Kick-off: six-axis heavy payload robot arm, long version, with plinth and double gripper

Firms that build machining cells keep asking us for an arm that lifts round blanks from racks and loads a lathe, taking the finished piece out and putting the next blank in on one visit. We sell to these integrators from our catalogue. The drives and controller sit in a separate cabinet, which is a project of its own.

What the arm must do:
- Carry 150 kg, gripper included, centred up to 250 mm ahead of the tool flange.
- Reach at least 2.6 m from the base's upright axis to the wrist centre, in every direction, with no dead sector.
- Turn at 75°/s or more on the three main axes and 90°/s or more on the wrist axes.
- Stop on the base axis by mechanical means at full speed, rated load and full reach, as ISO 10218-1 asks. Parts that are spent in such a crash may be replaced.
- Run 20,000 hours before an overhaul, in two-shift work.

What it must fit:
- Tool flange to ISO 9409-1, pitch circle 160 mm, six M10.
- The cabinet's 400 V three-phase supply, built for 20.1 kW of motors in all; 24 V for brakes and electronics; air at 6 bar.
- A concrete floor, with the anchored area no more than 1.4 m square.
- A 2.5 t hall crane, which must be able to lift the complete machine.
- A hall at 10 to 50 °C with coolant spray and chips: IP65.

We plan 400 a year. The factory cost aim is €30,000 for arm, plinth and gripper, without the cabinet. Customers repair these machines themselves, so the wrist must come off and go back without stripping the whole arm.

Choice of processes and suppliers is open. Please come back with a layout, the torque balance of each axis, and a frank list of what still needs testing.

---

**What 150 kg at full stretch asks**

The payload weighs 1.47 kN. I choose a link of 1100 mm and a forearm of 1500, with the shoulder 350 out from the base axis, so the wrist centre reaches 2950 mm. The flange stands 230 further on and the load's centre 250 beyond that. With everything level, the payload loads the shoulder (A2) with 1.47 × 3.08 = 4.5 kNm. The arm's own weight adds an estimated 5.9, which makes 10.4 kNm. The elbow (A3) sees 2.9 from the payload and about 4.5 in all. With the hand bent square, A4 and A5 each hold 1.47 × 0.48 = 0.7 kNm of payload. A6 holds only what lies off its axis: a single 57.5 kg blank about 0.25 m out asks 0.56 × 0.25 = 0.14 kNm.

**Six motors within 20.1 kW**

Three motors of 4.4 kW and three of 2.3 kW use the supply exactly. Using only two motor types, and one reducer size on both A1 and A2, also serves the cost aim. Speed sets the ratios: at 1:209, 84°/s needs 2926 rpm from a 3000 rpm motor. At an efficiency of 0.8, or at the reducer's own limit if that is lower, the drives give:

| Axis | Ratio | Speed, °/s | Holds, kNm | Peak, kNm |
|---|---|---|---|---|
| A1 | 209 | 86 | 6.0 | 17.5 |
| A2 | 209 | 84 | 6.0 | 17.5 |
| A3 | 201 | 84 | 4.9 | 12.2 |
| A4 | 159 | 100 | 1.4 | 4.5 |
| A5 | 149 | 110 | 1.3 | 3.5 |
| A6 | 97 | 184 | 0.85 | 2.7 |

A1 carries no weight, only inertia. The stretched, loaded arm holds an estimated 3.9 kJ at full speed, which the peak torque supplies within 13° of turn. All six reducers are cycloidal units with their own main bearings, so no axis needs a separate slewing bearing; A5 has one more ball bearing, on its belt side.

**The shoulder cannot hold its load alone**

A2 lacks 4.4 kNm. Shortening the arm to the required 2.6 m doesn't cure that: about 9 kNm remains, beyond both the motor's 6.0 and the reducer's rated 7. A larger drive would break the power limit and cost more. A gas cylinder would be smaller, but its pressure has to be checked and topped up.

I use three nested coil springs in a drum behind the shoulder. Their rod pulls on a pin 185 mm from A2. With the link upright the pull is 20 kN and its line passes through A2. With the link level it is 47 kN on a lever of 0.18 m, which gives 8.5 kNm. In the worst pose an estimated 5.5 kNm is left to the motor.

The drum swings on two spherical roller bearings, and a third carries the rod's eye, so flexing of the supports doesn't cock the rod. An acetal pilot carries the rod's rear end. It is 297.5 mm across in a 299 bore, because acetal grows more than aluminium and must still slide at 50 °C.

**Keeping the wrist light**

Motors at the wrist would be simpler. But three at 12 kg, 1.5 m out, add 0.5 kNm at A3, and their plugs would sit in the coolant. I put them behind the elbow, where they balance some of the forearm. The price is three concentric shafts (a 50 mm tube, a 35 mm tube and a 20 mm bar), four toothed belts and three pairs of mitre gears.

The A3 motor's pinion has to cross these shafts. I therefore set A4 55 mm below A3, which leaves 10 mm between the pinion's 40 mm waist and the 50 mm tube.

The shafts part at splined muffs inside the forearm. Twelve M10 screws release forearm and wrist as one unit. On refitting, the three splines engage one after another, and their pointed teeth find the gaps.

**Iron below the elbow, aluminium beyond**

Each kilogram at the wrist costs 25 Nm at A2, so arm housing, forearm, fork and swivel housing are A356 aluminium. Base, column and link are ductile iron, which is stiffer and cheaper where weight matters less. All are sand cast. At 400 a year, dies of this size would never pay, and welded boxes would need many hours of fitting. Sand casting asks for draft, cored openings and 3 mm of stock on machined faces. The forearm is 250 mm across with a 13 mm wall; the payload stresses it to only about 5 MPa, at the screw pockets near its root, so stiffness decides.

The plinth is welded from 30 and 15 mm plate and its top is faced after welding. Shafts and pins are turned. The connector box and the flat covers are laser-cut.

**More than one turn, and still a stop**

To leave no dead sector A1 turns ±185°, so a fixed stop would block it. Instead, a pin under the column pushes a slider along a curved slot in the base until it meets a buffer. Behind each buffer stands a steel tube, 30 × 3.5 × 80 mm. The drive's peak puts 17.5 / 0.258 = 68 kN on it; it should fold at about 85 kN and absorb 4.2 kJ over 50 mm.

A2 and A3 stop with steel pins on polyurethane buffers, and A5 on two pads in the fork.

**Getting the cables round the base**

A sheet-steel box behind the base takes the plugs and holds the resolver board. Round A1 the cables roll as three braided strands side by side. A single thick bundle would be too stiff for the height between base and column. Above that, all but the cables of the A1 and A2 motors run in one conduit past the column's foot, up the link and over the elbow to a ball-joint clamp.

**Building and servicing it**

The A1 reducer goes into the column, the base onto the reducer, and both onto the plinth with eight M24 bolts. Then come the A1 motor, the A2 reducer, the link, the A2 motor and the spring drum, which is closed beforehand under a press. The arm arrives complete with its wrist; gripper and harness follow.

Belts are tightened through a window in the arm and under the wrist cover. Reamed 8 mm holes across each joint take a gauge pin for zeroing.

**Verdict against the targets**

- *Payload:* not shown yet for the arm; met by calculation, with acceleration limited, for the grippers, as shown below. The margins are thin: 5.5 against 6.0 kNm on A2, and 4.5 against 4.9 on A3. Both loads are estimates, to be worked out from the castings' final weights, and the motor's maker must confirm A2's 6.0 for a hall at 50 °C.
- *Reach:* met, 2950 mm all round against 2600.
- *Speed:* met, 84°/s at least on the main axes against 75, and 100 on the wrist against 90. At 3000 rpm a main motor gives only 14 Nm continuously, so full load at full speed is short-time duty; the loading cycle's mean torque is still to be worked out.
- *Base stop:* missed. The A1 motor's 8 kg rotor, 110 mm across, brings 0.6 kJ at 3000 rpm, which makes 3.9 + 0.6 = 4.5 kJ against the tube's 4.2. With the drive pushing it is 4.5 + 68 × 0.05 = 7.9 kJ, so the tube must fold at 7.9 / 0.05 = 158 kN or more, and pin, slot and arm be worked out for that. The folding force needs a crush test. On A2, A3 and A5 a full-speed crash goes through the pads to metal; pins, seats and reducers must be worked out for that blow.
- *20,000 hours:* missed by the springs where every cycle goes to full reach, else to be tested. The most loaded belt-shaft bearing should last 24,000 h at a mean 1000 rpm. The strands round A1 bend tighter than I would like and have no margin, so they need a life test. The springs are wearing parts where every cycle goes to full reach. There they miss the target: they need thicker wire in a longer drum. If the outer spring breaks, up to an estimated 6.4 kNm is left on A2, which asks 6400 / 209 = 31 Nm of the motor's brake. It holds 45.
- *Flange, 400 V and 20.1 kW, 24 V, 6 bar:* met, with six M10 on 160 mm, 400 V motors of 3 × 4.4 + 3 × 2.3 = 20.1 kW, 24 V brakes and electronics, and grippers sized at 6 bar.
- *Anchored area:* met, 1.26 m square against 1.4. The connector box overhangs it at the rear. The anchors' hold in the concrete isn't shown; it must be worked out for a crash on A1.
- *Crane:* met for the weight, at 1285 + 490 + 35 = 1810 kg. The castings may bring it to about 2.0 t. Missed for the slings: the lifting eyes are meant for the arm without plinth and gripper. With the crane's full 2.5 t on two of them and the slings at 45°, each pulls 2.5 / 2 / 0.71 = 1.8 t, but an eye takes only 1 t across its shank. Eyes and bosses must be sized for that, as a longer drum adds weight, and the eyes' places worked out so that the complete machine hangs level. Then slinging it is to be tested.
- *IP65:* to be tested. Lip seals, O-rings, gaskets and sealed glands serve it.
- *10 to 50 °C:* to be tested.
- *Wrist removal:* met by the splined split. For refitting, the three wrist motors come off, so that the shafts turn freely as their splines meet.
- *€30,000:* not costed; that takes quotes for drives, reducers and castings. Shared drives, springs and sand castings serve it.

The gripper is a limit of its own. At 6 bar each piston gives 5.4 kN. Slots at 45° would pass just that on to the three jaws, which at a friction of 0.15 holds only 0.8 kN. The blank's mass must be set by the grip, not by the arm's rating. Two blanks of (150 − 35) / 2 = 57.5 kg at twofold safety need 2 × 0.56 / 0.15 = 7.5 kN each before acceleration. I therefore use a high-force version, whose steeper slots halve the jaws' stroke to 8 mm and double their force, less friction to about 10 kN in all. At twofold safety that holds 10 × 0.15 / 2 = 0.75 kN, or 13 m/s² of gravity and acceleration together on a full blank, and the cabinet's controller must be set to keep within that. It can't soften a stop by the brakes alone, so that must be tested with full blanks. The grip on wet blanks needs a test.

**Not fit for release yet**

The model that follows doesn't have the changes to lifting eyes, crush tubes and springs yet. They hold up its release.

design.py (build123d, millimetres) builds the pieces and their assembly, and ends with product, the parts list, where each made piece names the folder of its shop programs. Its other words: bodies: what moves as one, the first standing still; joins: how the copies of a body hold; joints: a tree, each at 0 in the pose drawn; stops: copies that meet at the end of a range; loops: pins that close a linkage; couples: gears, screws, belts and cables; followers: pushed along until they touch; springs: their two ends; order: each copy with the way it comes from, and how far; show: about six seconds of the product at work; stands: false if it is held, hung or bolted down; mounted: what a wall, door or bench holds; pushed: stays until it is moved on; yearly: how many are made in a year; spec: the ratings, loads, sizes and flows of such a product; drives: what moves each axis; tools: tool points with their payload; harnesses: wires and cables with their ends, holds and runs, cut to length; tolerances: datums, sizes and fits that matter, by piece. Part 1 of 6:

FILE: design.py
"""Six-axis heavy payload robot arm, long version, on its plinth and with a double gripper."""
import math
from bisect import bisect
from collections import namedtuple
from functools import cache
from itertools import accumulate

from build123d import *


X, Y, Z = Vector(1, 0, 0), Vector(0, 1, 0), Vector(0, 0, 1)
HERE, CUT = Location(), Mode.SUBTRACT

# ---- Axes and pose
SHOULDER_OUT, SHOULDER_UP = 350, 750
LINK_LENGTH, ELBOW_DROP, FOREARM, FLANGE_OUT = 1100, 55, 1500, 230
LINK_RISE = 40  # above the level, leaning back
POSE = {"A1": 90, "A2": LINK_RISE - 180, "A3": 180 - LINK_RISE, "A4": 0, "A5": -90, "A6": 0}  # as the controller counts
LIMITS = {"A1": (-185, 185), "A2": (-146, 0), "A3": (-119, 155), "A4": (-350, 350), "A5": (-125, 125), "A6": (-350, 350)}
SPEED = {"A1": 86, "A2": 84, "A3": 84, "A4": 100, "A5": 110, "A6": 184}
RATIO = {"A1": 209, "A2": 209, "A3": 201, "A4": 159, "A5": 149, "A6": 97}
EFFICIENCY, PAYLOAD = 0.8, 150  # kg, with the gripper
LINK_SIDE = 200  # from the middle plane to the output faces of A2 and A3

# ---- Shop standards
STOCK, DRAFT, LEAD_IN = 3, 2, 1
SLIP, RUN, PRESS = 0.04, 0.08, 0.09  # on the diameter, all taken on the shaft
RING_GRIP, RING_LAND = 0.02, 0.012  # a bore for a bought ring is so much under size, and a ground land so much over: k5
HUB_PLAY = 0.03  # shafting is bought to size, so its hubs are bored so much over
BOND_PLAY = 0.03  # a land is ground so much under size for retaining compound
DOWEL_PLAY, DOWEL_POSITION = 0.06, 0.02  # a dowel is fast in one piece, and has so much room in the other; the zone that a hole's axis lies in
LOOSE, RUBBER_GRIP, PLUG_RIB = 0.2, 0.3, 0.9  # play of a pilot that only centres long shafts; oversize of a shaft seal; height of a rubber plug's ribs
PLUG = (16, 1.5, 10)  # DIN 906: thread, pitch, length; it seals in the thread
NIPPLE = (6, 5.5, 7, 15)  # DIN 71412 A: thread and its length, across flats, whole length
PITCH = {3: 0.5, 4: 0.7, 5: 0.8, 6: 1, 8: 1.25, 10: 1.5, 12: 1.75, 16: 2, 20: 2.5, 24: 3}
CLEARANCE = {3: 3.4, 4: 4.5, 5: 5.5, 6: 6.6, 8: 9, 10: 11, 12: 13.5, 16: 17.5, 20: 22, 24: 25}
CAP_HEAD = {3: (5.5, 2.5), 4: (7, 3), 5: (8.5, 4), 6: (10, 5), 8: (13, 6), 10: (16, 8), 12: (18, 10), 16: (24, 14), 20: (30, 17)}  # ISO 4762: head, socket
HEX_HEAD = {8: (13, 5.3), 16: (24, 10), 24: (36, 15), 30: (46, 18.7)}  # ISO 4017: across flats, height
NUT = {8: (6.8, 9.2), 30: (25.6, 30)}  # height of a plain nut and of a lock nut
WASHER = {10: (10.5, 20, 2), 12: (13, 24, 2.5), 24: (25, 44, 4), 30: (31, 56, 4)}  # ISO 7089, 300 HV
BUTTON_HEAD = (10.5, 3.3, 4)  # ISO 7380 M6: head, height, socket
KEY_W, KEY_L, KEY_SUNK, KEY_AIR = 6, 18, (3.5, 2.5), 0.3  # DIN 6885 A; the tubes' 5 mm walls take no larger key, and 35 N m loads it with 70 MPa there
SET_SCREW, SHAFT_LEAD = (5, 8), 0.3

# ---- Bought drives
# A reducer's z = 0 is its output face
Reducer = namedtuple("Reducer", "flange pilot carrier length front seat case_bolts carrier_bolts bore kg")
Bolts = namedtuple("Bolts", "count d circle")
MAIN_GEAR = Reducer(450, 380, 330, 115, 30, 80, Bolts(16, 16, 410), Bolts(12, 20, 240), 57, 95)
ELBOW_GEAR = Reducer(325, 282, 240, 115, 35, 70, Bolts(16, 12, 304), Bolts(12, 16, 180), 57, 50)
ROLL_GEAR = Reducer(236, 198, 176, 70, 11, 31, Bolts(16, 8, 218), Bolts(16, 10, 152), 70, 15)
HAND_GEAR = Reducer(204, 170, 148, 72, 44, 62, Bolts(16, 8, 187), Bolts(16, 10, 124), 44, 12)
# By friction alone (0.12) the weakest bolt circle of A4 holds 5500 N m, and of A5 and A6 4700.
SPIGOT, CASE_BACK, OIL_GAP = 4, 6, 3
PINION_HUB, PINION_WAY, PINION_MODULE, PINION_TEETH, PINION_FACE, INPUT_END = 55, 66, 2, 18, 26, 12
ECCENTRIC, OUTPUT_SEAL_W, O_RING = (10, 26, 52), 7, 3  # throw on the diameter, from and to behind the output face
INPUT_SEAL = (PINION_HUB, 80, 10)  # DIN 3760
Motor = namedtuple("Motor", "side length plate pilot bolts shaft shaft_length key sockets stand stator rated peak kg")  # stator: bore, outside, from and to
MAIN_MOTOR = Motor(192, 280, 16, 180, Bolts(4, 12, 215), 38, 80, (10, 60), ((0, -170), (0, -240)), 118, (111, 170, -180, -32), 36, 108, 34)
WRIST_MOTOR = Motor(136, 200, 12, 110, Bolts(4, 8, 145), 20, 40, (KEY_W, KEY_L), ((-32, -88), (14, -160)), 100, (64, 106, -120, -32), 11, 35, 12)
Socket = namedtuple("Socket", "thread pitch d reach plug plug_length lift")
M23, M40 = Socket(23, 1, 26, 22, 27, 66, 0), Socket(40, 1.5, 42, 28, 46, 90, 6)  # 30 A and 70 A a contact

PLINTH_H, PLINTH_TOP, PLINTH_FLOOR, PLINTH_PLATE, PLINTH_WALL = 290, 1020, 1260, 30, 15
PLINTH_BOX, PLINTH_HOLE, FLOOR_HOLE, ANCHOR_OUT, ANCHOR_D = 990, 660, 940, 570, 24
WALL_H = PLINTH_H - 2 * PLINTH_PLATE

# ---- Base
BASE_R, BASE_SIDE_R, BASE_CORNER_R, BASE_EDGE = 465, 1200, 190, 10
FOOT_BOLT, FOOT_H, FOOT_SPOT, FOOT_PIN, FOOT_PIN_D = (392, 297), 48, 50, 350, 20
SWORD_HEAD, SWORD_SHANK = 25, (12, 18)  # DIN 6321 C: height of the head; diameter and length of its n6 shank
PLATE_UNDER = 265  # the column's underside
A1_FACE = PLATE_UNDER - MAIN_GEAR.seat
HUB_FLOOR, HUB_D, HUB_FACE_D, TROUGH_Z, RIM_TOP = 28, 470, 400, 18, 95
SKIRT_R, SKIRT_T, SKIRT_Z = 383, 3, (77, 258)
SKIRT_SPAN, SKIRT_WINDOW, SKIRT_SCREW_ANGLES = 179.6, 74, (-82, -45, 45, 82)  # degrees of one half
SKIRT_WINDOW_Z, SKIRT_CORNER, SKIRT_SCREW_Z = (120, 218), 40, 86
BASE_SECTION = [(0, A1_FACE - HUB_FLOOR - STOCK), (215, A1_FACE - HUB_FLOOR - STOCK, 12), (230, -STOCK), (374, -STOCK), (384, 40, 10), (438, 36, 10), (444, -STOCK),
                (560, -STOCK), (560, 50), (425, 58, 40), (SKIRT_R + 5, SKIRT_Z[0] - 3), (SKIRT_R + 2, RIM_TOP), (366, RIM_TOP, 4), (360, TROUGH_Z, 12),
                (247, TROUGH_Z, 12), (HUB_D / 2, A1_FACE + SPIGOT + STOCK), (0, A1_FACE + SPIGOT + STOCK)]

# ---- Connector box behind the base, with the resolver board
BOX_L, BOX_W, BOX_H, BOX_T, BOX_RELIEF, BOX_AT = 520, 300, 170, 2, 5, (0, 565, 66)
BOX_FEET, BOX_FOOT_D = [(-110, -132), (0, -132), (110, -132)], 36
BOX_X30, BOX_X31, BOX_AIR, BOX_BUS = (150, 75), (-190, 75), (30, 50), (-20, 110)  # x and height on a wall
BOX_GLANDS, BOX_GLAND_HOLE = [(x, 86) for x in (190, 138, 72)], 40
X30_HOLE, X30_SCREWS, X30_GASKET, X31_HOLE, UNION_HOLE, PANEL_DEPTH = (120, 82), (148, 70), (2, 1.6), 20, 16, 14  # size 48B housing; gasket free and squeezed
LID_DROP, LID_SCREW_X, LID_SCREW_DOWN, CLINCH_HOLE, STANDOFF_HOLE, STANDOFF_H = 20, 220, 11, 8.7, 4.2, 12
LID_GAP, LID_SEAL = 4, (12, 6)  # the foam strip, width and thickness, is squeezed by a third
BOX_RIB, EARTH_AT = (36, 288, 6), (30, 75)  # y and height on the end wall
BOARD_SIZE, BOARD_HOLES, BOARD_AT = (160, 110, 1.6), (150, 100), (-160, -50)

# ---- Rotating column
PLATE_R, PLATE_RIM, PLATE_CONE = 420, 16, 3
BARREL_R, BARREL_WALL, COLUMN_WALL, BARREL_TAPER = 248, 16, 20, 10
COLUMN_FAR = LINK_SIDE - MAIN_GEAR.seat + STOCK
FLANK_R, FLANK_CENTRE, FLANK_EDGE = 1250, (30, 945), 16  # the motor side is one sweep from barrel to tail
SADDLE, TAIL_X = [(150, 704), (446, 674)], 466  # from the barrel down to the tail
SADDLE_FROM, CHIN_FROM = 38, 265  # where saddle and underside leave the barrel, degrees
PEDESTAL, PEDESTAL_W = [(276, -288, 280, 250, 250), (545, -405, 310, 250, 140)], 276  # z, front, rear and their corner radii; half width
TUB_FAR, TUB_REAR = COLUMN_FAR - COLUMN_WALL, 428
TUB_SIDE = [(-230, 516), (TUB_REAR + 12, 462, 20), (TUB_REAR, 700), (TUB_REAR, 1020), (-195, 1020), (-195, 800), (-230, 700)]
TALL_WALL = [(-150, 274), (460, 274, 30), (460, 696, 50), (320, 708, 200), (100, 802, 600), (-208, 984, 14), (-262, 920)]
TRUNNION_PAD = [(335, 540, 30), (457, 540, 14), (457, 693, 48), (335, 703, 20)], 24  # outline and thickness, inside the tall wall
YOKE_BACKING = [(262, 274), (456, 274, 26), (456, 560), (296, 560, 20)], 30  # likewise; it ties plate, pedestal, tub and trunnion pad together
MOUTH_R, MOUTH_CORNER, MOUTH_DEEP = 182, (232, -168, 30), -60
SEAT_DOME_D, SEAT_DOME_Z, A1_PAD_Z, MOTOR_PAD_D, A2_PAD_Y, A2_WEB_Y = 470, 318, 370, 264, 49, 66  # the motors' screw holes end short of the oil rooms
MOTOR_SEAT, OIL_PLUG_R = (196, 196, 30), 165
COLUMN_EYES = [((-222, -215, 946), 33), ((395, -200, 655), 0)]  # seat and lean
PLATE_CLAMPS, TUB_CLAMP = [(372, -83, -173), (392, 152, 100)], (95, -184)  # radius, angle and heading; x and y
PLATE_LUG, PLATE_CAP = ((246, 0, 314), (72, 90), 212), (320, -51, 0)
GUSSET_X, GUSSET = (-90, 150), [(110, 280), (380, 280), (110, 440)]
CABLE_SLOT, CABLE_WINDOW = (290, -115, 60), (-90, 50, 364, 444)  # x from, y from, y to; y from, y to, z from, z to
SHOULDER_WINDOW, SHOULDER_WINDOW_AT = (64, 124, 30), (-228, -150, 490)
POCKET_AT, POCKET_SIZE, POCKET_WALL, POCKET_R, POCKET_WINDOW = (-72, -430, 535), (440, 220, 100), 8, 16, (196, 124, 16)
POCKET_BOLTS, POCKET_PAD = (-60, 60), (210, 60)
CAP_BOSSES, CAP_BOSS_D, CAP_BOSS_DROP = [(-59, 625), (96, 625)], 54, 70
BARREL_BOSS, TAIL_PAD, TAIL_PAD_AT = (46, 77, -130), (124, 160, 12), (366, -266, 555)  # diameter, angle and y; the pad follows the flank
NAME_PAD, NAME_PAD_AT = (110, 62, 6), (-57, -304, 696)  # carries the rating plate
BARREL_BLEND, MOUTH_EDGE = (30, -45, 56), 6  # into the tall wall: radius, from and to in degrees
SLOT_COVER, SLOT_COVER_AT, SLOT_COVER_T, SLOT_COVER_HOLE = (104, 136, 34), (396, -28, -50), 3, 74  # width, height, flanges; radius, angle, heading

# ---- End stops. At a drive's peak torque a pin takes 67 kN and bends with 260 MPa; it yields at 190 kN. Pads are renewed after a crash
BUFFER_SIZE, BUFFER_PAD, BUFFER_SCREWS, BUFFER_GRIP, BUFFER_PEG = (120, 48, 50), 36, [(0, -11), (0, 11)], 30, (45, 26)  # the screws pass through the peg, which takes the thrust
STOP_PIN, STOP_BOSS_D, BUFFER_BOSS = (50, 46, 45, 52), 72, 66  # pin: head and its height, shank and its length; depth of the metal behind a buffer
A2_BUFFER, A3_BUFFER = (262, 49), (215, 165)  # radius and angle about the axis
# On A5 the swivel housing's head meets a buffer in either slope of the fork's crotch. Each lies in a pocket, which takes the shear, and the wall is backed inside the oil room
A5_STOP, A5_BUFFER_AT, A5_BACKING_AT = 126, 129, 154  # degrees each way; from the wrist centre, along the hand
A5_PAD, A5_PAD_BACK, A5_PAD_SCREWS = (70, 26, 10), (100, 30, 4), [(-43, 0), (43, 0)]  # length, width and thickness of the polyurethane, and of its steel back
A5_POCKET, A5_BACKING, A5_BACKING_T, A5_BACKING_TAPER = (112, 30.4, 6), (112, 76, 8), 18, 40  # length, width, corner radius; the backing spreads toward the wall
# A1 turns more than once round: a pin under the column pushes a slider along a greased T-slot in the base, up to a buffer at either end
# Behind each buffer stands a tube that bears the drive's peak and folds at about 85 kN: over 50 mm it takes 4.2 kJ. That is too little: at full speed the stretched, loaded arm brings 3.9, the motor's rotor 0.6 and the pushing drive 3.4, so it must fold at 158 kN or more.
TRAIL_R, TRAIL_AT, TRAIL_TOP, TRAIL_PLAY, TRAIL_ENTRY = 258, 35, 213, 0.4, 34  # the slider drops in so many degrees from the slot's middle
TRAIL_NECK, TRAIL_FOOT, TRAIL_CORNER = (36, 48), (48, 16), 6  # the slot and its undercut: width, height over the floor
TRAIL_LEDGE, TRAIL_SLIDER, TRAIL_DOG = 23, (9, 46), (32, 74)  # half angle of the ledges; half angle and height of the slider; length and height of its dog
TRAIL_BUFFER, CRUSH_TUBE, CRUSH_AXIS, CRUSH_WALL = (30, 15, 5), (23, 30, 80), 31, 28  # diameter, height, spigot; bore, outside, length; over the floor; the wall behind
CRUSH_FLAT = (64, 20, 8)  # for the screw's head: length and width of the cut, and its floor under the axis
TRAIL_LUG, TRAIL_ROOM = (72, 44.5, 262), (88, 37, 242, 150)  # width, half angle and radius; the hollow under it likewise, with its top
# A1's oil leaves through a port in the reducer's output face and a way in the base, whose plug faces the skirt's window and gives place to a hose
DRAIN_R, DRAIN_D, DRAIN_Z, DRAIN_PLUG_R, DRAIN_SEAL = 148, 10, 170, 237, (24, 2.3)  # the last is the O-ring's seat

# ---- Mastering: a gauge pin drops through a pair of reamed holes when the axis stands as drawn, or A4 at 135 degrees
GAUGE_D, GAUGE_DEEP, GAUGE_BOSS = 8, 12, 26
A1_GAUGE, A2_GAUGE, A3_GAUGE = (246, TRAIL_AT + 48), (293, 27), (200, 180 + LINK_RISE)  # radius and angle about the axis
A4_GAUGE, A5_GAUGE, A6_GAUGE = 138, 125, 92.5  # radii; A6 is gauged with the gripper off
A5_GAUGE_FACE = 131  # of the swivel housing's boss, from the middle plane

# ---- Counterbalance
DRUM_PIVOT, CRANK_R = Vector(385, 390, 618), 185
DRUM_R, DRUM_BORE, DRUM_REAR, DRUM_SEAT, DRUM_NOSE, TRUNNION_OUT, DRUM_EYE = 165, 293, -215, 357, 416, 220, 206
DRUM_RUN = (299, 310)  # bored where the spring pilot's rim runs, on to where A2's buffer is crushed flat
DRUM_SECTION = [(0, DRUM_REAR - STOCK), (178, DRUM_REAR - STOCK), (178, -195), (DRUM_R, -190, 6), (DRUM_R, -30, 6), (175, -24, 4), (175, 24, 4), (DRUM_R, 30, 6),
                (DRUM_R, 384, 22), (56, 394, 8), (52, DRUM_NOSE + STOCK), (0, DRUM_NOSE + STOCK)]
DRUM_BOLTS, DRUM_COVER, RATING_PAD, RATING_PAD_AT = Bolts(8, 8, 332), (356, 8), (180, 64, 6), 150
# All three pivots are self-aligning roller bearings, so the yoke may give without cocking the rod.
PIVOT_BEARING, PIVOT_RELIEF, TRUNNION_BOSS_D = (40, 80, 28), (72, 3), 112
PIVOT_BORE = PIVOT_BEARING[1] + RING_GRIP  # H7: the bearings are pressed onto their pins, and their outer rings slide into column, yoke and eye
PIN_D, PIN_SHANK, CRANK_SHANK, PIN_COLLAR, PIN_SHOULDER, PIN_STAND, END_PLAY = 50, 60, 70, (62, 4), 47, 6, 0.1
CRANK_STAND = 20  # from the link arm to the eye's bearing
JOURNAL_D = PIN_D - PRESS - RUN  # a bush closes in as it is pressed home
BUSH_D, BUSH_FLANGE, GUIDE_L, WIPER, WIPER_SEAT = 60, (80, 12), 100, (50, 60, 7), 4
GREASE_GROOVE, GREASE_AT, GREASE_R = (53, 6), 8, 55  # in the guide: diameter and width; behind the drum's nose; the nipple's seat
CIRCLIP, CIRCLIP_AT, GUIDE_TAIL = (57, 68, 2), GUIDE_L + 1, 8  # DIN 471 60: groove, outside, thickness
KEEPER = (50, 8)
# Unpinned, the eye lands on the guide's flange, so the drum is a closed unit that keeps its springs' force within itself.
EYE_D, EYE_NECK, EYE_REACH, EYE_W, EYE_FLOAT = 108, 80, 130, 40, 1.5
# Eye and piston are each drawn against a shoulder of the rod, metal on metal, with 130 kN (700 N m); a full stroke then swings the threads by 6 MPa each way.
ROD_D, ROD_THREAD, ROD_PITCH, ROD_L, ROD_ENDS, ROD_RELIEF = 50, 30, 2, 551, (90, 40), (27, 3)  # the reliefs are round: root diameter, radius
PISTON, PISTON_HUB, PISTON_CONE, PISTON_WELL = (280, 20), (90, 10), (174, 20), (72, 6)  # diameter and height of the plate, the hub's spigot, its cone and the well for the nut
PILOT_RIM, PILOT_BOLTS, SEAT_STEP, SPRING_PLAY = (297.5, 12), Bolts(3, 5, 200), 8, 2  # each spring is centred on a step of its own, at both ends
# Three nested springs pull 20 kN with the link arm upright and 47 kN with it level, where they carry 8.5 of 10.4 kN m; in no pose is more than 5.5 kN m left to A2.
# They are hot-coiled, preset and peened, with ground ends, and work between 270 and 730 MPa
# Outside, wire, active coils, free length; the middle one is wound left-handed
SPRINGS = {"Outer spring": (286, 28, 6.75, 685), "Middle spring": (224, 24, 8.25, 625), "Inner spring": (170, 18, 11.75, 655)}
TRUNNION_SPAN = TRUNNION_OUT + PIN_STAND + END_PLAY
YOKE_T, YOKE_DROP, YOKE_FOOT, YOKE_BOLTS, YOKE_PAD, YOKE_EAR_FACE = 44, 240, (124, 164, 30), (80, 120), (340, 174, 30), 96
YOKE_BAR, YOKE_CORE = 110, 70  # a hollow bar, stiff in torsion: depth and bore
YOKE_PINS = [(0, -60), (46, -2)]

# ---- Link arm: x from A2 to A3, y toward its back, z away from the reducers
LINK_MID, LINK_FAR = 76, 156
LINK_ROWS = [(-232, -234, 234, 2, 150, 5), (60, -252, 222, 2, 150, 5), (140, -258, 176, 2, 150, 4.5), (230, -256, 122, 2, 150, 4), (330, -248, 100, 2, 150, 4),
             (520, -224, 102, 2, 150, 4), (780, -190, 116, 2, 150, 4), (950, -176, 152, 2, 150, 4.5), (1050, -172, 170, 2, 150, 5), (1272, -172, 172, 2, 150, 5)]
LINK_ENDS = dict(start=(232, "z"), end=(172, "z"))
LINK_CORE = [(-342, -160, 220), (161, -257, 850), (863, -169, 2080), (1249, -155, 150), (1274, 204, 165), (743, 98, 1050), (252, 86, 320), (-78, 316, 205)]
LINK_CORE_H, LINK_CORE_R = 124, 55  # leaves a wall of about 11
LINK_HUBS = [(0, MAIN_GEAR, 276), (LINK_LENGTH, ELBOW_GEAR, 212)]  # x, reducer, hand hole
HATCH_RIM, HATCH_T, HATCH_SCREWS, HATCH_PHASE = 15, 3, 6, 0.8
CRANK_POST = (84, 42, 24)  # it ties the crank pin's boss to both walls: outside, cored hole and its floor
LINK_VENT, LINK_CLAMP = (640, -40, 44), (235, -120, 4)  # x, y, diameter; x, y, heading
LINK_SPARE = (728, 53, 20)  # a blanked fixing for a hose clip: x, y, diameter of its boss

# ---- Arm housing: its origin lies on A4 under A3. Rows: x, bottom, top, far, near, fullness
ARM_FRONT, ARM_REAR, ARM_WALL, ARM_NEAR = -540, 305, 12, -120
ARM_FAR = LINK_SIDE - ELBOW_GEAR.seat
ELBOW_WALL = 18  # the barrel round A3 is cored where it rises over the arm's back
ARM_ROWS = [(ARM_FRONT - STOCK, -119, 119, -119, 119, 2), (-470, -118, 118, -117, 117, 2), (-330, -124, 126, -114, 114, 2.3), (-210, -146, 150, -114, 114, 3),
            (-50, -180, 186, -112, 112, 4), (120, -215, 218, -100, 100, 5), (250, -240, 240, -86, 86, 6), (ARM_REAR + STOCK, -232, 232, -78, 78, 6)]
MOTOR_PITCH, REAR_WALL, BULKHEAD, BULKHEAD_SPOT, ARM_MOUTH = 160, 24, (160, 180), 96, 180
BELT_WINDOW, BELT_WINDOW_AT, BELT_COVER_RIM = (88, 390), (236, 104), 16
ACCESS_PLUG, A3_OIL = (22, 1.5, 10), (171, 135, 80)  # DIN 906; oil plug: radius, angle and y
ARM_PLUG, ARM_DRAIN = (-326, -15, 90, 112), (-70, 0, -184)  # x, z, hole, head; a plug that lets out oil which has passed a seal
ARM_CLAMPS = [(-155, 132, 15), (168, 95, -70)]  # x, z, slope of the conduit
VALVE_PLATE, VALVE_PLATE_AT, VALVE_PLATE_SLOPE, VALVE_PLATE_SCREWS = (420, 260, 6), (-5, -25, 234), 6, (360, 70)
BRACKET_AT, BRACKET, BRACKET_BEND, BRACKET_SCREWS = (-350, 0, 130), (50, 6, 40, 52, 70), 15, 44  # width, thickness, tail, level leg, raised leg

# ---- Forearm tube: z from the arm housing to the A4 reducer
A4_FACE = 394  # behind the wrist centre
TUBE_L = FOREARM + ARM_FRONT - A4_FACE - ROLL_GEAR.seat
TUBE_R, TUBE_PAD = 125, (52, 14, 124)  # the pad at its front rim: width, length, radius
TUBE_SECTION = [(0, -SPIGOT - STOCK), (120, -SPIGOT - STOCK), (120, 76), (TUBE_R, 86, 10), (TUBE_R, 378, 10), (119, 392), (118, TUBE_L + STOCK), (0, TUBE_L + STOCK)]
TUBE_ROOM = [(0, -20), (82, -20), (82, 85, 20), (112, 125, 20), (112, 365, 20), (106, 395), (106, TUBE_L - 62, 10), (92, TUBE_L - 46), (92, TUBE_L + 20), (0, TUBE_L + 20)]
TUBE_FLANGE, FLANGE_CUT, SCALLOP_FLOOR, SCALLOP_END, TUBE_BOLT_R, TUBE_BOLT_SPREAD = 16, 8, 89, (68, 100), 106, 19

# ---- Wrist drive
INNER_D, MIDDLE_TUBE, OUTER_TUBE = 20, (35, 25), (50, 40)  # outside, bore
SMALL_NEEDLE, LARGE_NEEDLE, THRUST = (20, 26, 20), (35, 42, 16), (20, 30, 1)  # bore, outside, width
# Each A5 mitre gear thrusts through a needle bearing, whose race lies in the large gear's bore on a shim that sets the mesh. The plain washers bear only a shaft's weight
THRUST_CAGE, THRUST_RACE, GEAR_SHIM = (20, 34.6, 3), (21, 35, 2.75), (25, 35, 0.25)
# The two gear rooms hold oil. Lip seals close the hollow shafts, the shafts inside them and the swivel housing; an O-ring closes each cartridge
SLEEVE_SEAL, INNER_SEAL, SWIVEL_SEAL, CARTRIDGE_O_RING = (35, 50, 7), (20, 26, 4), (100, 125, 12), 119
BEARINGS = {"6704": (20, 27, 4), "6004": (20, 42, 12), "63005": (25, 47, 16), "6007": (35, 62, 14), "6307": (35, 80, 21), "61910": (50, 72, 12), "61820": (100, 125, 13), "BS2-2208": PIVOT_BEARING}
BELT_PITCH, BELT_W, BELT_BACK, PULLEY_TEETH = 8, 20, 2.4, 32  # HTD 8M
# Belts are set to 430 N a span, A5's to 360 N, which carries the drives' peaks. The cross cartridge's bearings then take 3.1 and 1.5 kN: 24000 h at a mean 1000 rpm
PULLEY_D, PULLEY_RIM, PULLEY_L, PULLEY_TEETH_FROM = 80.1, 88, 28, 4
Groove = namedtuple("Groove", "deep root flank tip")  # ISO 13050 H8M: depth, root radius, flank angle, tip radius
PULLEY_GROOVE, IDLER_GROOVE = Groove(3.6, 2.63, 7, 1), Groove(3.3, 2.68, 11, 0.9)
PULLEY_MID = (PULLEY_L + PULLEY_TEETH_FROM) / 2
# A toothed idler on an eccentric tightens each belt from inside. They are drawn half way through their 12 mm of travel,
# which takes up 7 mm of an arm belt and 3 mm of a wrist belt.
ROLLER, ROLLER_THROW, ROLLER_HEAD, ROLLER_POST, ROLLER_LIFTS = BEARINGS["63005"], 6, (32, 27, 10), (16, 9), (8, 38)  # head: diameter, flats, height
IDLER_TEETH, IDLER_D, IDLER_W = 24, 59.75, 24
Belt = namedtuple("Belt", "length centres idler")  # the idler's place, from the middle between the pulleys
ARM_BELT, WRIST_BELT = Belt(584, MOTOR_PITCH, (ROLLER_THROW, 35.9)), Belt(760, 251, (-30, 25.6))  # at any setting the wrist's idlers clear each other's eccentrics
CHEEK_ROLLER_SEAT, BELT_TOOTH, BELT_TOOTH_R = 133.5, 3.3, 2.5
COUPLING_D, COUPLING_L, COUPLING_SCREW = 40, 44, 10
TUBE_FLOAT = 1  # the tube bearings' seats are so much deeper than their rings; the front ring slides as the arm warms
Mitre = namedtuple("Mitre", "module teeth face bore front back hub screw")  # front, back and set screw from the apex
LARGE_MITRE, SMALL_MITRE = Mitre(2.5, 36, 14, 35, 48, 74, 54, 63), Mitre(2, 25, 10, 20, 20, 45, 36, 37)
SMALL_MITRE_KEY, HOLLOW_START = SMALL_MITRE.back - KEY_L / 2 - 2, LARGE_MITRE.front + THRUST_RACE[2] + GEAR_SHIM[2]
CROSS_X = WRIST_BELT.centres  # the angle stage, behind the wrist centre
CARTRIDGE_D, CARTRIDGE_SEAT, CARTRIDGE_END, CARTRIDGE_FLANGE, CARTRIDGE_BOLTS = 100, 126, 134, 130, Bolts(4, 6, 116)
CARTRIDGE_BORE = 58
SLEEVE_END = CARTRIDGE_END + PULLEY_L
OUTER_PULLEY = SLEEVE_END + THRUST[2] + 0.2
APEX_TO_ARM = FOREARM - CROSS_X
A4_PULLEY = BULKHEAD[1]  # these four along the arm housing
A6_PULLEY = A4_PULLEY + PULLEY_L + 2
COUPLING_X = A6_PULLEY + PULLEY_L + PULLEY_TEETH_FROM + 1
SHAFT_END = ARM_REAR - WRIST_MOTOR.shaft_length - 1
A5_FACE, A6_FACE = 130, 202
# The three drive lines part inside the forearm tube, so wrist and tube come off as one unit. Splined muffs, module 1, stay on the arm's shafts
# The wrist's shafts enter one after the other, 10 apart and the outer one first; their teeth and the muffs' are pointed, and turn each other into mesh
SPLIT, SPLINE_L, SPLINE_RELIEF, SPLINE_PLAY, SPLINE_LEAD, TOOTH_POINT = 609, 20, 11, 0.02, 0.5, (3, 60)  # a point's length and angle
Muff = namedtuple("Muff", "shaft d gap front entry")  # the arm's shaft ends gap behind the split, and the wrist's front before it, with a spline of length entry
MUFFS = {"A4": Muff(OUTER_TUBE[0], 58, 72, 82, 40), "A5": Muff(INNER_D, 28, 1, 1, SPLINE_L), "A6": Muff(MIDDLE_TUBE[0], 44, 38, 38, 30)}
SHAFT_CLIP, SHAFT_CLIP_AT = (19, 25, 1.2), MUFFS["A6"].gap - THRUST[2] - END_PLAY  # DIN 471 20; with a washer, it holds the wrist's A5 shaft and its A6 tube together
# In the arm the A6 tube hangs on the A5 shaft by a thin ball bearing in its splined end
SHAFT_BEARING_AT = SPLIT + MUFFS["A6"].gap
NOSE_PLATE_T = 16
CARTRIDGE_BEARINGS = {"Gear": LARGE_MITRE.back, "Cartridge": CARTRIDGE_END - BEARINGS["6307"][2]}
TUBE_BEARINGS = (A4_PULLEY - BEARINGS["61910"][2] - TUBE_FLOAT, ARM_FRONT + SPIGOT + 1)
# Plain shafts: outside, bore, from, to, keys; the splined end (1: to, -1: from); the lands for bearings, from and to; the spline's length; the lands' oversize
Shaft = namedtuple("Shaft", "d bore start end keys splined lands spline over", defaults=(0, (), SPLINE_L, RING_LAND))
A4_SHAFT = Shaft(*OUTER_TUBE, A4_FACE - CROSS_X + 16, SPLIT - MUFFS["A4"].front, (A4_FACE - CROSS_X + 40,), 1, (), MUFFS["A4"].entry)
A5_SHAFT = Shaft(INNER_D, 0, SMALL_MITRE.front, SPLIT - MUFFS["A5"].front, (SMALL_MITRE_KEY,), 1)
A6_SHAFT = Shaft(*MIDDLE_TUBE, HOLLOW_START, SPLIT - MUFFS["A6"].front, (LARGE_MITRE.screw,), 1, ((LARGE_MITRE.back, CARTRIDGE_END),), MUFFS["A6"].entry)
A4_ARM_SHAFT = Shaft(*OUTER_TUBE, SPLIT + MUFFS["A4"].gap, APEX_TO_ARM + A4_PULLEY + PULLEY_L, (APEX_TO_ARM + A4_PULLEY + PULLEY_MID,), -1,
                     tuple((APEX_TO_ARM + x, APEX_TO_ARM + x + BEARINGS["61910"][2]) for x in sorted(TUBE_BEARINGS)))
A5_ARM_SHAFT = Shaft(INNER_D, 0, SPLIT + MUFFS["A5"].gap, APEX_TO_ARM + SHAFT_END, (APEX_TO_ARM + COUPLING_X + COUPLING_SCREW,), -1,
                     ((SPLIT + MUFFS["A5"].gap + SPLINE_L, SHAFT_BEARING_AT + BEARINGS["6704"][2]),), over=-BOND_PLAY)
A6_ARM_SHAFT = Shaft(*MIDDLE_TUBE, SHAFT_BEARING_AT, APEX_TO_ARM + COUPLING_X - TUBE_FLOAT, (APEX_TO_ARM + A6_PULLEY + PULLEY_MID,), -1)
SLEEVE = Shaft(*MIDDLE_TUBE, HOLLOW_START, SLEEVE_END, (LARGE_MITRE.screw, CARTRIDGE_END + PULLEY_MID))
CROSS_SHAFT = Shaft(INNER_D, 0, SMALL_MITRE.front, OUTER_PULLEY + PULLEY_L, (SMALL_MITRE_KEY, OUTER_PULLEY + PULLEY_MID))
PITCH_SHAFT = Shaft(INNER_D, 0, 16 - A5_FACE, OUTER_PULLEY + 2 * PULLEY_MID, (40 - A5_FACE, OUTER_PULLEY + PULLEY_MID))
COUNTERSHAFT = Shaft(INNER_D, 0, A4_PULLEY - BEARINGS["6004"][2], SHAFT_END, (A4_PULLEY + PULLEY_MID, A6_PULLEY + PULLEY_MID, COUPLING_X + COUPLING_SCREW))
STUB_STEP, STUB_END, STUB_KEY = A6_FACE - HAND_GEAR.length, A6_FACE - 18, A6_FACE - 40

# ---- Wrist housings, about the wrist centre. Rows: x, near, far, bottom, top, fullness
FORK_ROWS = [(-108, 60, 168, -108, 108, 7), (40, 40, 168, -108, 108, 7), (120, -30, 166, -107, 107, 5.5), (200, -92, 154, -100, 100, 3.4), (280, -108, 116, -97, 97, 2.3),
             (345, -100, 100, -98, 98, 2), (370, -96, 96, -96, 96, 2)]
FORK_ROOM = [(172, -92, 130, -28, 28, 3), (215, -110, 130, -70, 70, 3), (275, -108, 98, -74, 74, 2.8), (320, -104, 82, -68, 68, 3.2), (345, -66, 68, -66, 66, 2)]
FORK_GAP, CROTCH, NECK_D, NECK_FROM = (-112, 134), (142, 214, 70), 198, 364  # crotch: x in the middle, x at the top, corner radius
CHEEK_R, CHEEK_REAR, CHEEK_CORNER, CHEEK_OUT, BELT_ROOM_R = 84, 348, 36, 165, 68
COVER_H, COVER_TOP, COVER_EDGE, COVER_GRIP = 40, 6, 13, 22
COVER_SCREWS = [(-76, 0), *[(x, s * z) for x, z in ((-28, 70), (50, 76), (128, 76), (206, 76), (284, 76), (336, 36)) for s in (1, -1)]]
HUB_PILOT, HUB_SEAT, HUB_FLANGE, HUB_BOLTS, HUB_WEB, HUB_DISH = 160, 170, (200, 8), Bolts(18, 8, 180), 32, 146
HUB_PINS, HUB_PIN_L, HUB_SLOT_L = Bolts(2, 12, 90), 40, 13  # the hub is centred on the A5 reducer's output, whose two dowels lock it in radial slots
CROTCH_PLUG, CROTCH_SPOT, CROTCH_BORE = (32, 7), 54, 30
SWIVEL_R, SWIVEL_NEAR, SWIVEL_HEAD_R, SWIVEL_ROOM = 104, -108, 108, (160, 76)  # only the stub shaft passes the narrow room, which keeps 9 from the reducer's screws
SWIVEL_PAD, SWIVEL_PAD_AT = (100, 34, 12), 120  # the flat on the head's belt side
SWIVEL_BEARING_SEAT = (BEARINGS["61820"][1] - RING_GRIP, SWIVEL_SEAL[2] + 1 + BEARINGS["61820"][2])
TOOL_D, TOOL_PILOT, TOOL_BOLTS, TOOL_PIN = 200, (100, 8), Bolts(6, 10, 160), 10  # ISO 9409-1-160-6-M10

# ---- Double gripper, from the flange face
ADAPTER_FLANGE, ADAPTER_D, ADAPTER_H, ADAPTER_BORE, ADAPTER_TOP, ADAPTER_BOLTS = (196, 16), 130, 112, 86, 36, Bolts(4, 12, 100)
BLOCK_PINS, BLOCK_PIN_L, BLOCK_GRIP, BLOCK_WELL = Bolts(2, 12, 100), 30, 52, 25  # two dowels clock the block and carry A6's peak torque
HOSE_CLAMP = (-60, 52)  # angle and height on the adapter
BLOCK, BLOCK_BORE, BLOCK_PILOT = (148, 170, 216), 100, 30
GRIPPER_D, GRIPPER_H, GRIPPER_FOOT, GRIPPER_BOLTS = 186, 108, 16, Bolts(3, 10, 150)
JAW_SIZE, JAW_AT, JAW_STROKE, JAW_PROUD = (62, 36, 30), 62, (-8, 8), 10  # the stroke is the piston's; a jaw moves half as far
WEDGE, WEDGE_PIN, WEDGE_PIN_AT, WEDGE_GAIN = (112, 38, 73), (10, 24), (-22, 0, -60), 2  # the piston's diameter, from and to; a jaw's pin in its steep slot; the piston's travel over the jaw's
GRIPPER_PORT_ANGLE, GRIPPER_PORT_Z, FITTING_D, FITTING_L = 22, (24, 42), 11, 18
FINGER, FINGER_STEP, FINGER_SCREWS, FINGER_GRIP = (52, 34, 76), (14, 22), (-2, 15), 38

# ---- Valves, field modules and cable holders
TERMINAL_AT, TERMINAL, TERMINAL_SCREWS = (-110, 10), (110, 130, 52), (96, 116)
MODULES_AT, MODULE, MODULE_SCREWS = [(50, 0), (145, 0)], (32, 130, 30), 116
MODULE_PORTS, MODULE_PORT_H = (-36, -12, 12, 36), 6
TRUNK_D, THIN_D, RISER_D, BRANCH_D, HOSES_D = 63, 50, 33, 29, 16  # thick and thin conduit; cables to the arm; to A1 and A2; gripper lines
STRAP_AT, STRAP_T, STRAP_W = 316, 1.5, 9
# Round A1 the cables roll as a flat band of three sleeved strands, which has the base's whole height for its bend
STRAND_D, STRAND_PITCH = 26, 27
STRANDS = (-STRAND_PITCH, 0, STRAND_PITCH)
LOOP_FROM, LOOP_TO, LOOP_BEND = (308, 114), (325, 28), 179  # radius and angle of the clamps in the trough and under the column; angle of the bend
CLAMP_WALL, CLAMP_W, CLAMP_FOOT, CLAMP_GRIP, BALL_D, GLAND_HOLE = 10, 30, 16, 6, 124, 63


# ======== Places and features
def frame(origin, z, x=X):
    return Location(Plane(origin, x_dir=x, z_dir=z))


def polar(r, angle):
    return r * math.cos(math.radians(angle)), r * math.sin(math.radians(angle))


def up(z):
    return Pos(0, 0, z)


def down(z):
    """At height z, facing the other way."""
    return Pos(0, 0, z) * Rot(180, 0, 0)


def spots(place, points):
    return [place * Pos(*p) for p in points]


def corners(length, width):
    return [(a * length / 2, b * width / 2) for a in (-1, 1) for b in (-1, 1)]


def circle_of(place, bolts, phase=0.5):
    return spots(place, [polar(bolts.circle / 2, (k + phase) * 360 / bolts.count) for k in range(bolts.count)])


def on_plate(r, angle, heading):
    """A place on the column plate's conical top; its x points along the heading."""
    lean = math.tan(math.radians(PLATE_CONE))
    normal, way = Vector(*polar(lean, angle), 1).normalized(), Vector(*polar(1, heading), 0)
    return frame((*polar(r, angle), PLATE_UNDER + PLATE_RIM + (PLATE_R - r) * lean), normal, way - normal * way.dot(normal))


# Like holes. Each place lies in the mouth, with z out of the metal; sunk is a counterbore (diameter, depth) above the place.
Holes = namedtuple("Holes", "kind places d depth through sunk pitch", defaults=(False, None, None))


def tapped(places, d, depth, through=False, sunk=None):
    return Holes("tap", places, d, depth, through, sunk, PITCH[d])


def plug_holes(places, depth, sunk=None):
    return Holes("tap", places, PLUG[0], depth, True, sunk, PLUG[1])


def clear(places, screw, depth, sunk=None):
    return Holes("drill", places, CLEARANCE[screw], depth, True, sunk)


def gauge_hole(place, through=None):
    return Holes("ream", [place], GAUGE_D, through or GAUGE_DEEP, bool(through))


def outline(points):
    """A sketch through (x, y), or (x, y, corner radius)."""
    with BuildSketch() as sketch:
        with BuildLine():
            Polyline([p[:2] for p in points], close=True)
        make_face()
        for x, y, r in (p for p in points if len(p) == 3):
            fillet(sketch.vertices().sort_by_distance((x, y, 0))[0], r)
    return sketch.face()


def slab(length, width, r=0):
    return outline([(x, y, r) if r else (x, y) for x, y in (corners(length, width)[k] for k in (0, 2, 3, 1))])

def turned(section, place=HERE, mode=Mode.ADD):
    """Revolves (radius, z) about the place's z."""
    revolve(place * (Plane.XZ * outline(section)), Axis(place), mode=mode)


def disc(d, z0, z1, place=HERE, mode=Mode.ADD):
    with Locations(place * up((z0 + z1) / 2)):
        Cylinder(d / 2, abs(z1 - z0), mode=mode)


def brick(xs, ys, zs, place=HERE, mode=Mode.ADD):
    with Locations(place * Pos(min(xs), min(ys), min(zs))):
        Box(*(abs(b - a) for a, b in (xs, ys, zs)), align=Align.MIN, mode=mode)


def prism(face, height, place=HERE, taper=0, mode=Mode.ADD):
    extrude(place * face, height, taper=taper, mode=mode)


def boss(d, height, place, draft=DRAFT, mode=Mode.ADD):
    """A cast boss whose top, of diameter d, lies at the place."""
    turned([(0, 0), (d / 2, 0), (d / 2 + height * math.tan(math.radians(draft)), -height), (0, -height)], place, mode)


def seat(d, depth, place):
    """A bore with its lead-in, sunk from the place."""
    turned([(0, 0), (d / 2 + LEAD_IN, 0), (d / 2, -LEAD_IN), (d / 2, -depth), (0, -depth)], place, CUT)


def ring_groove(root, z0, z1, place=HERE):
    turned([(root / 2, z0), (root, z0), (root, z1), (root / 2, z1)], place, CUT)


def o_ring_groove(d, z):
    return d - 1.6 * O_RING, z - 2, z + 2


def spot_face(d, place, height=2 * STOCK):
    disc(d, 0, height, place, CUT)


def drilled(*sets):
    tools = []
    for h in sets:
        section = [(0, 0), (h.d / 2, 0), (h.d / 2, -h.depth)]
        if h.sunk:
            section[:1] = [(0, h.sunk[1]), (h.sunk[0] / 2, h.sunk[1]), (h.sunk[0] / 2, 0)]
        if h.kind == "tap" and not h.through:
            core = (h.d - h.pitch) / 2
            section += [(core, -h.depth), (core, -h.depth - 2 * h.pitch)]
        tool = Solid.revolve(Plane.XZ * outline([*section, (0, section[-1][1])]), 360, Axis.Z)
        tools += [place * tool for place in h.places]
    add(tools, mode=CUT)


def key_floor(d):
    return d / 2 - KEY_SUNK[d > INNER_D]


def key_roof(d):
    return key_floor(d) + KEY_W + KEY_AIR


def keyway(d, z):
    with BuildSketch(Plane.YZ.offset(key_floor(d))) as pocket:
        with Locations((0, z)):
            SlotOverall(KEY_L, KEY_W, rotation=90)
    extrude(pocket.sketch, KEY_W, mode=CUT)


def hub_keyway(bore, z0, z1):
    brick((0, key_roof(bore)), (-KEY_W / 2, KEY_W / 2), (z0, z1), mode=CUT)


def opposite_key(r, z):
    return frame((-r, 0, z), -X, Z)


def hexagon(across, z0, z1, mode=Mode.ADD):
    prism(outline([polar(across / math.sqrt(3), 60 * k) for k in range(6)]), z1 - z0, up(z0), mode=mode)


def folded(path, t, width, place=HERE):
    """A strip bent along its middle line (x, y), with an inside radius of one thickness."""
    points = [Vector(*p) for p in path]
    ways = [(b - a).normalized() for a, b in zip(points, points[1:])]
    sides = {1: [], -1: []}
    for p, a, b in zip(points, ways[:1] + ways, ways + ways[-1:]):
        for side, edge in sides.items():
            q, turn = p + Z.cross(a + b) * (side * t / 2 / (1 + a.dot(b))), a.cross(b).Z * side
            edge.append((q.X, q.Y) if abs(turn) < 1e-9 else (q.X, q.Y, t if turn > 0 else 2 * t))
    prism(outline(sides[-1] + sides[1][::-1]), width, place * up(-width / 2))


# ======== Lofted bodies
def cross_section(x, y0, y1, z0, z1, n, mid, slope):
    """The outline across X at x. n: 2 an ellipse, 6 nearly square. Both halves lean in from mid by slope, the draft."""
    y, half, edges = (y0 + y1) / 2, (y1 - y0) / 2, []
    for high in (z1 - mid, z0 - mid):
        lean = min(slope * abs(high), 0.6 * half)
        turns = [k * math.pi / 400 for k in range(401)]
        rise = [abs(math.sin(t)) ** (2 / n) if 0 < k < 400 else 0 for k, t in enumerate(turns)]
        fine = [(x, y + (half - lean * r) * math.copysign(abs(math.cos(t)) ** (2 / n), math.cos(t)), mid + high * r) for t, r in zip(turns, rise)]
        run = [0, *accumulate(math.dist(a, b) for a, b in zip(fine, fine[1:]))]
        marks = [(bisect(run, s := run[-1] * k / 12) - 1, s) for k in range(1, 12)]
        points = [fine[0], *([a + (b - a) * (s - run[i]) / (run[i + 1] - run[i]) for a, b in zip(fine[i], fine[i + 1])] for i, s in marks), fine[-1]]
        ways = [Vector(0, -lean, way * high).normalized() * (run[-1] / 12) for way in (1, -1)]
        edges.append(Edge.make_spline([Vector(*p) for p in points], ways, parameters=list(range(13)), scale=False))
    return Wire(edges)


def barrel_end(row, depth, how):
    """Rows that close an end as a barrel about "y" or "z"."""
    x, y0, y1, z0, z1, n = row
    y, mid, rows = (y0 + y1) / 2, (z0 + z1) / 2, []
    for f in (0.12, 0.2, 0.3, 0.4, 0.5, 0.6, 0.7, 0.8, 0.87, 0.93, 0.97, 0.99, 1):
        fy, fz = (1, f) if how == "y" else (f, 1 - (1 - f) ** 4 * 1.3)
        rows.append((x + depth * (1 - math.sqrt(1 - f * f)), y + (y0 - y) * fy, y + (y1 - y) * fy, mid + (z0 - mid) * fz, mid + (z1 - mid) * fz, n))
    return rows


def even(rows, count=28):
    """Rows at even steps, on curves that pass through the given ones and never overshoot them."""
    steps = [math.hypot(b[0] - a[0], max(abs(v - u) for u, v in zip(a[1:5], b[1:5]))) for a, b in zip(rows, rows[1:])]
    rates = [[(v - u) / h for u, v in zip(a, b)] for a, b, h in zip(rows, rows[1:], steps)]
    slopes = [rates[0], *([2 * p * q / (p + q) if p * q > 0 else 0 for p, q in zip(a, b)] for a, b in zip(rates, rates[1:])), rates[-1]]
    out = []
    for i in range(count):
        s, k = i * sum(steps) / (count - 1), 0
        while k < len(steps) - 1 and s > steps[k]:
            s, k = s - steps[k], k + 1
        t, h = s / steps[k], steps[k]
        out.append([(1 + 2 * t) * (1 - t) ** 2 * a + t * (1 - t) ** 2 * h * p + t * t * (3 - 2 * t) * b + t * t * (t - 1) * h * q
                    for a, b, p, q in zip(rows[k], rows[k + 1], slopes[k], slopes[k + 1])])
    return out


def body(rows, wall=0, start=None, end=None, at=Plane.XY, count=20):
    """A smooth solid along X through rows (x, y0, y1, z0, z1, n), parted half way up; with wall, the room inside it."""
    rows = [(x + wall * ((k == 0) - (k == len(rows) - 1)), y0 + wall, y1 - wall, z0 + wall, z1 - wall, n) for k, (x, y0, y1, z0, z1, n) in enumerate(rows)]
    if start:
        rows[:1] = barrel_end(rows[0], start[0] - wall, start[1])
    if end:
        rows[-1:] = barrel_end(rows[-1], wall - end[0], end[1])[::-1]
    rows, wires = even(rows, count), []
    for a, row, b in zip(rows[:1] + rows, rows, rows[1:] + rows[-1:]):
        steep = min(math.hypot(1, max(abs(b[1] - a[1]), abs(b[2] - a[2])) / (b[0] - a[0])), 4)
        wires.append(at * cross_section(*row, (row[3] + row[4]) / 2, math.tan(math.radians(1.5)) * steep))
    return Solid.make_loft(wires)


# ======== The skeleton
# In base and column:
A1_OUT, A1_MOTOR = down(A1_FACE), down(A1_PAD_Z)
SHOULDER = frame((-SHOULDER_OUT, 0, SHOULDER_UP), Y)
A2_OUT, A2_MOTOR = SHOULDER * up(LINK_SIDE), SHOULDER * up(A2_PAD_Y)
# In the arm housing:
ELBOW = frame((0, 0, ELBOW_DROP), Y)
A3_OUT, A3_MOTOR = ELBOW * up(LINK_SIDE), ELBOW * up(ARM_NEAR)
DRIVE_LINES = [frame((0, 0, z), X, -Y) for z in (MOTOR_PITCH, 0, -MOTOR_PITCH)]  # of the motors for A4, A5 and A6
WRIST_MOTORS = [line * down(ARM_REAR) for line in DRIVE_LINES]
# About the wrist centre; each mitre gear's z runs from its apex:
A4_OUT, A5_OUT, A6_OUT = frame((A4_FACE, 0, 0), -X, -Y), frame((0, A5_FACE, 0), Y, Z), up(A6_FACE)
ROOT, CROSS, PIVOT = frame((CROSS_X, 0, 0), X, -Y), frame((CROSS_X, 0, 0), -Y, X), frame((0, 0, 0), -Y, Z)
# In the product:
BASE = up(PLINTH_H)
LINK = BASE * A2_OUT * Rot(0, 0, -LINK_RISE)
ARM = Pos((LINK * Pos(LINK_LENGTH, 0, -LINK_SIDE)).position - Z * ELBOW_DROP)
TUBE = ARM * frame((ARM_FRONT, 0, 0), -X, Y + Z)
WRIST = ARM * Pos(-FOREARM, 0, 0)
TOOL = WRIST * up(FLANGE_OUT)
BOX = BASE * Pos(BOX_AT)
# The rod's pin lies on the line from A2 to the drum's pivot when the link arm is upright.
CRANK = Pos(*polar(CRANK_R, 90 + math.degrees(math.atan2(SHOULDER_UP - DRUM_PIVOT.Z, SHOULDER_OUT + DRUM_PIVOT.X))), LINK_FAR)
ROD_WAY = (LINK * CRANK * up(DRUM_PIVOT.Y - LINK_SIDE - LINK_FAR)).position - (BASE * Pos(DRUM_PIVOT)).position
DRUM = BASE * frame(DRUM_PIVOT, ROD_WAY, -Y)
ROD_FOOT = ROD_WAY.length - EYE_REACH - ROD_L
SPRING_FITTED = round(DRUM_SEAT - ROD_FOOT + SEAT_STEP * len(SPRINGS), 2)
SPRING_SEATS = {kind: DRUM * down(DRUM_SEAT + k * SEAT_STEP) for k, kind in enumerate(SPRINGS)}


def case_seat(out, gear):
    return out * up(-gear.seat)


def case_taps(out, gear, depth):
    return tapped(circle_of(case_seat(out, gear), gear.case_bolts), gear.case_bolts.d, depth)


def case_recess(gear):
    """Diameter and depth of the bore that takes a reducer's pilot."""
    return gear.pilot, gear.length - gear.seat + OIL_GAP


def seal_seat(out, gear):
    return out * up(-gear.length - OIL_GAP)


A1_SEAL, A2_SEAL, A3_SEAL = A1_MOTOR * up(28), seal_seat(A2_OUT, MAIN_GEAR), seal_seat(A3_OUT, ELBOW_GEAR)


def motor_taps(place, motor, depth, through=False):
    return tapped(circle_of(place * down(0), motor.bolts), motor.bolts.d, depth, through)


def input_bores(out, gear, seal):
    """The pilot bore of a main reducer, and behind it the input seal's seat and the way for the pinion."""
    seat(*case_recess(gear), case_seat(out, gear))
    seat(*INPUT_SEAL[1:], seal)
    disc(PINION_WAY, -30, 0, seal, CUT)


def buffer_holes(place):
    floor = BUFFER_PEG[1] + 1
    return tapped(spots(place * up(-floor), BUFFER_SCREWS), 12, 27)


def pivot_seat(place):
    width = PIVOT_BEARING[2]
    seat(PIVOT_BORE, width, place)
    disc(PIVOT_RELIEF[0], -width - PIVOT_RELIEF[1], 0, place, CUT)


# ======== Plinth and base
FOOT_BOLTS = corners(2 * FOOT_BOLT[0], 2 * FOOT_BOLT[1]) + corners(2 * FOOT_BOLT[1], 2 * FOOT_BOLT[0])
FOOT_PINS = corners(2 * FOOT_PIN, 2 * FOOT_PIN)
FLOOR_HOLES = {"anchors": Holes("drill", spots(up(PLINTH_PLATE), corners(2 * ANCHOR_OUT, ANCHOR_OUT) + corners(ANCHOR_OUT, 2 * ANCHOR_OUT)), ANCHOR_D, PLINTH_PLATE, True)}
TOP_HOLES = {"feet": tapped(spots(up(PLINTH_PLATE), FOOT_BOLTS), 24, PLINTH_PLATE, True),
             "pins": Holes("ream", spots(up(PLINTH_PLATE), FOOT_PINS[:1]), FOOT_PIN_D, PLINTH_PLATE, True),
             "sword pin": Holes("ream", spots(up(PLINTH_PLATE), FOOT_PINS[3:]), SWORD_SHANK[0], PLINTH_PLATE, True)}


def make_plinth_floor():
    with BuildPart() as floor:
        with BuildSketch():
            RectangleRounded(PLINTH_FLOOR, PLINTH_FLOOR, 15)
            RectangleRounded(FLOOR_HOLE, FLOOR_HOLE, 60, mode=CUT)
        extrude(amount=PLINTH_PLATE)
        drilled(*FLOOR_HOLES.values())
    return floor.part


def make_plinth_wall():
    with BuildPart() as wall:
        with BuildSketch():
            Rectangle(PLINTH_BOX - PLINTH_WALL, WALL_H, align=Align.MIN)
        extrude(amount=PLINTH_WALL)
    return wall.part


def make_plinth_top():
    with BuildPart() as top:
        with BuildSketch():
            RectangleRounded(PLINTH_TOP, PLINTH_TOP, 8)
            Circle(PLINTH_HOLE / 2, mode=CUT)
        extrude(amount=PLINTH_PLATE)
        drilled(*TOP_HOLES.values())
    return top.part


STRAND_SCREWS = [(0, STRANDS[0]), (0, STRANDS[-1])]
TROUGH_CLAMP = Rot(0, 0, LOOP_FROM[1]) * Pos(LOOP_FROM[0], 0, TROUGH_Z) * Rot(0, 0, -90)  # the y of both clamps points outward
PLATE_CLAMP = Rot(0, 0, LOOP_TO[1]) * Pos(LOOP_TO[0], 0) * Rot(0, 0, 90) * down(PLATE_UNDER)
SKIRT_HALVES = [Rot(0, 0, 90), Rot(0, 0, -90)]
SKIRT_SCREWS = [Rot(0, 0, a) * frame((SKIRT_R, 0, SKIRT_SCREW_Z), X, Z) for a in SKIRT_SCREW_ANGLES]
DRAIN_PLUG = frame((0, -DRAIN_PLUG_R, DRAIN_Z), -Y)
TRAIL = Rot(0, 0, TRAIL_AT) * up(TRAIL_TOP - TRAIL_NECK[1])
TRAIL_TRAVEL = LIMITS["A1"][1] + 1 - 180 + math.degrees(math.asin((TRAIL_DOG[0] + STOP_PIN[0]) / 2 / TRAIL_R))  # it lands one degree past the ends of the range
# Buffer and tube lie on a chord of the slot; z runs along it from the buffer's face.
CRUSH_L, CRUSH_FROM = TRAIL_BUFFER[1] + CRUSH_TUBE[2], TRAIL_TRAVEL + TRAIL_SLIDER[0]
CRUSH_SPAN = 2 * math.degrees(math.asin(CRUSH_L / 2 / TRAIL_R))
CRUSH_LINES = [frame((*polar(TRAIL_R, s * CRUSH_FROM), CRUSH_AXIS), (*polar(1, s * (CRUSH_FROM + CRUSH_SPAN / 2 + 90)), 0), Z) for s in (-1, 1)]
TRAIL_END = CRUSH_FROM + CRUSH_SPAN - math.degrees((TRAIL_NECK[0] / 2 + 1) / TRAIL_R)
BASE_HOLES = {"feet": clear(spots(up(FOOT_H), FOOT_BOLTS), 24, FOOT_H, (FOOT_SPOT, 12)),
              "pins": Holes("ream", spots(up(FOOT_H), FOOT_PINS), FOOT_PIN_D, FOOT_H, True, (32, 12)),
              "carrier": clear(circle_of(down(A1_FACE - HUB_FLOOR), MAIN_GEAR.carrier_bolts), 20, HUB_FLOOR, (36, 2 * STOCK)),
              "box": tapped(spots(Pos(BOX_AT), BOX_FEET), 8, 16, sunk=(BOX_FOOT_D + 8, 2 * STOCK)),
              "skirt": tapped([half * p for half in SKIRT_HALVES for p in SKIRT_SCREWS], 6, 11),
              "clamp": tapped(spots(TROUGH_CLAMP, STRAND_SCREWS), 8, TROUGH_Z, True), "gauge": gauge_hole(Pos(*polar(*A1_GAUGE), TRAIL_TOP)),
              "buffers": clear([TRAIL * place * up(CRUSH_L + CRUSH_WALL) for place in CRUSH_LINES], 8, CRUSH_WALL),
              "drain plug": plug_holes([DRAIN_PLUG], 14)._replace(through=False), "drain way": Holes("drill", [DRAIN_PLUG], DRAIN_D, DRAIN_PLUG_R - DRAIN_R + DRAIN_D),
              "drain": Holes("drill", [Pos(0, -DRAIN_R, A1_FACE - DRAIN_SEAL[1])], DRAIN_D - 1, A1_FACE - DRAIN_SEAL[1] - DRAIN_Z, sunk=DRAIN_SEAL)}
CRUSH_FLATS = [frame((p * Pos(-CRUSH_FLAT[2], 0, CRUSH_FLAT[1] / 2)).position, Z, Axis(p).direction) for p in BASE_HOLES["buffers"].places]


def arc_slot(width, half, r=TRAIL_R):
    with BuildSketch() as slot:
        SlotArc(Edge.make_three_point_arc(*[polar(r, a) for a in (-half, 0, half)]), width)
    return slot.face()


def trail_piece(width, first, last, corner):
    """A piece of the slot's ring, cut off at two places whose z looks out of it."""
    reach = lambda place: [tuple(place.position + Axis(place).direction.cross(Z) * (s * width))[:2] for s in (1, -1)]
    with BuildSketch() as piece:
        Circle(TRAIL_R + width / 2)
        Circle(TRAIL_R - width / 2, mode=CUT)
        add(outline(reach(first) + reach(last)), mode=Mode.INTERSECT)
        fillet([v for edge in piece.edges().filter_by(GeomType.LINE) for v in edge.vertices()], corner)
    return piece.face()


def buffer_pockets():
    """Room for a tube to fold in; the slider goes in here too."""
    return [trail_piece(TRAIL_FOOT[0], Rot(0, 0, s * TRAIL_LEDGE) * frame((TRAIL_R, 0, 0), -Y * s), line * up(CRUSH_L), TRAIL_CORNER + 0.5) for s, line in zip((-1, 1), CRUSH_LINES)]


def trail_room(more=0):
    width, half, r, top = TRAIL_ROOM
    with BuildPart() as room:
        prism(arc_slot(width + more, half, r), top + 10, Rot(0, 0, TRAIL_AT) * down(top + more), -1.2)
    return room.part
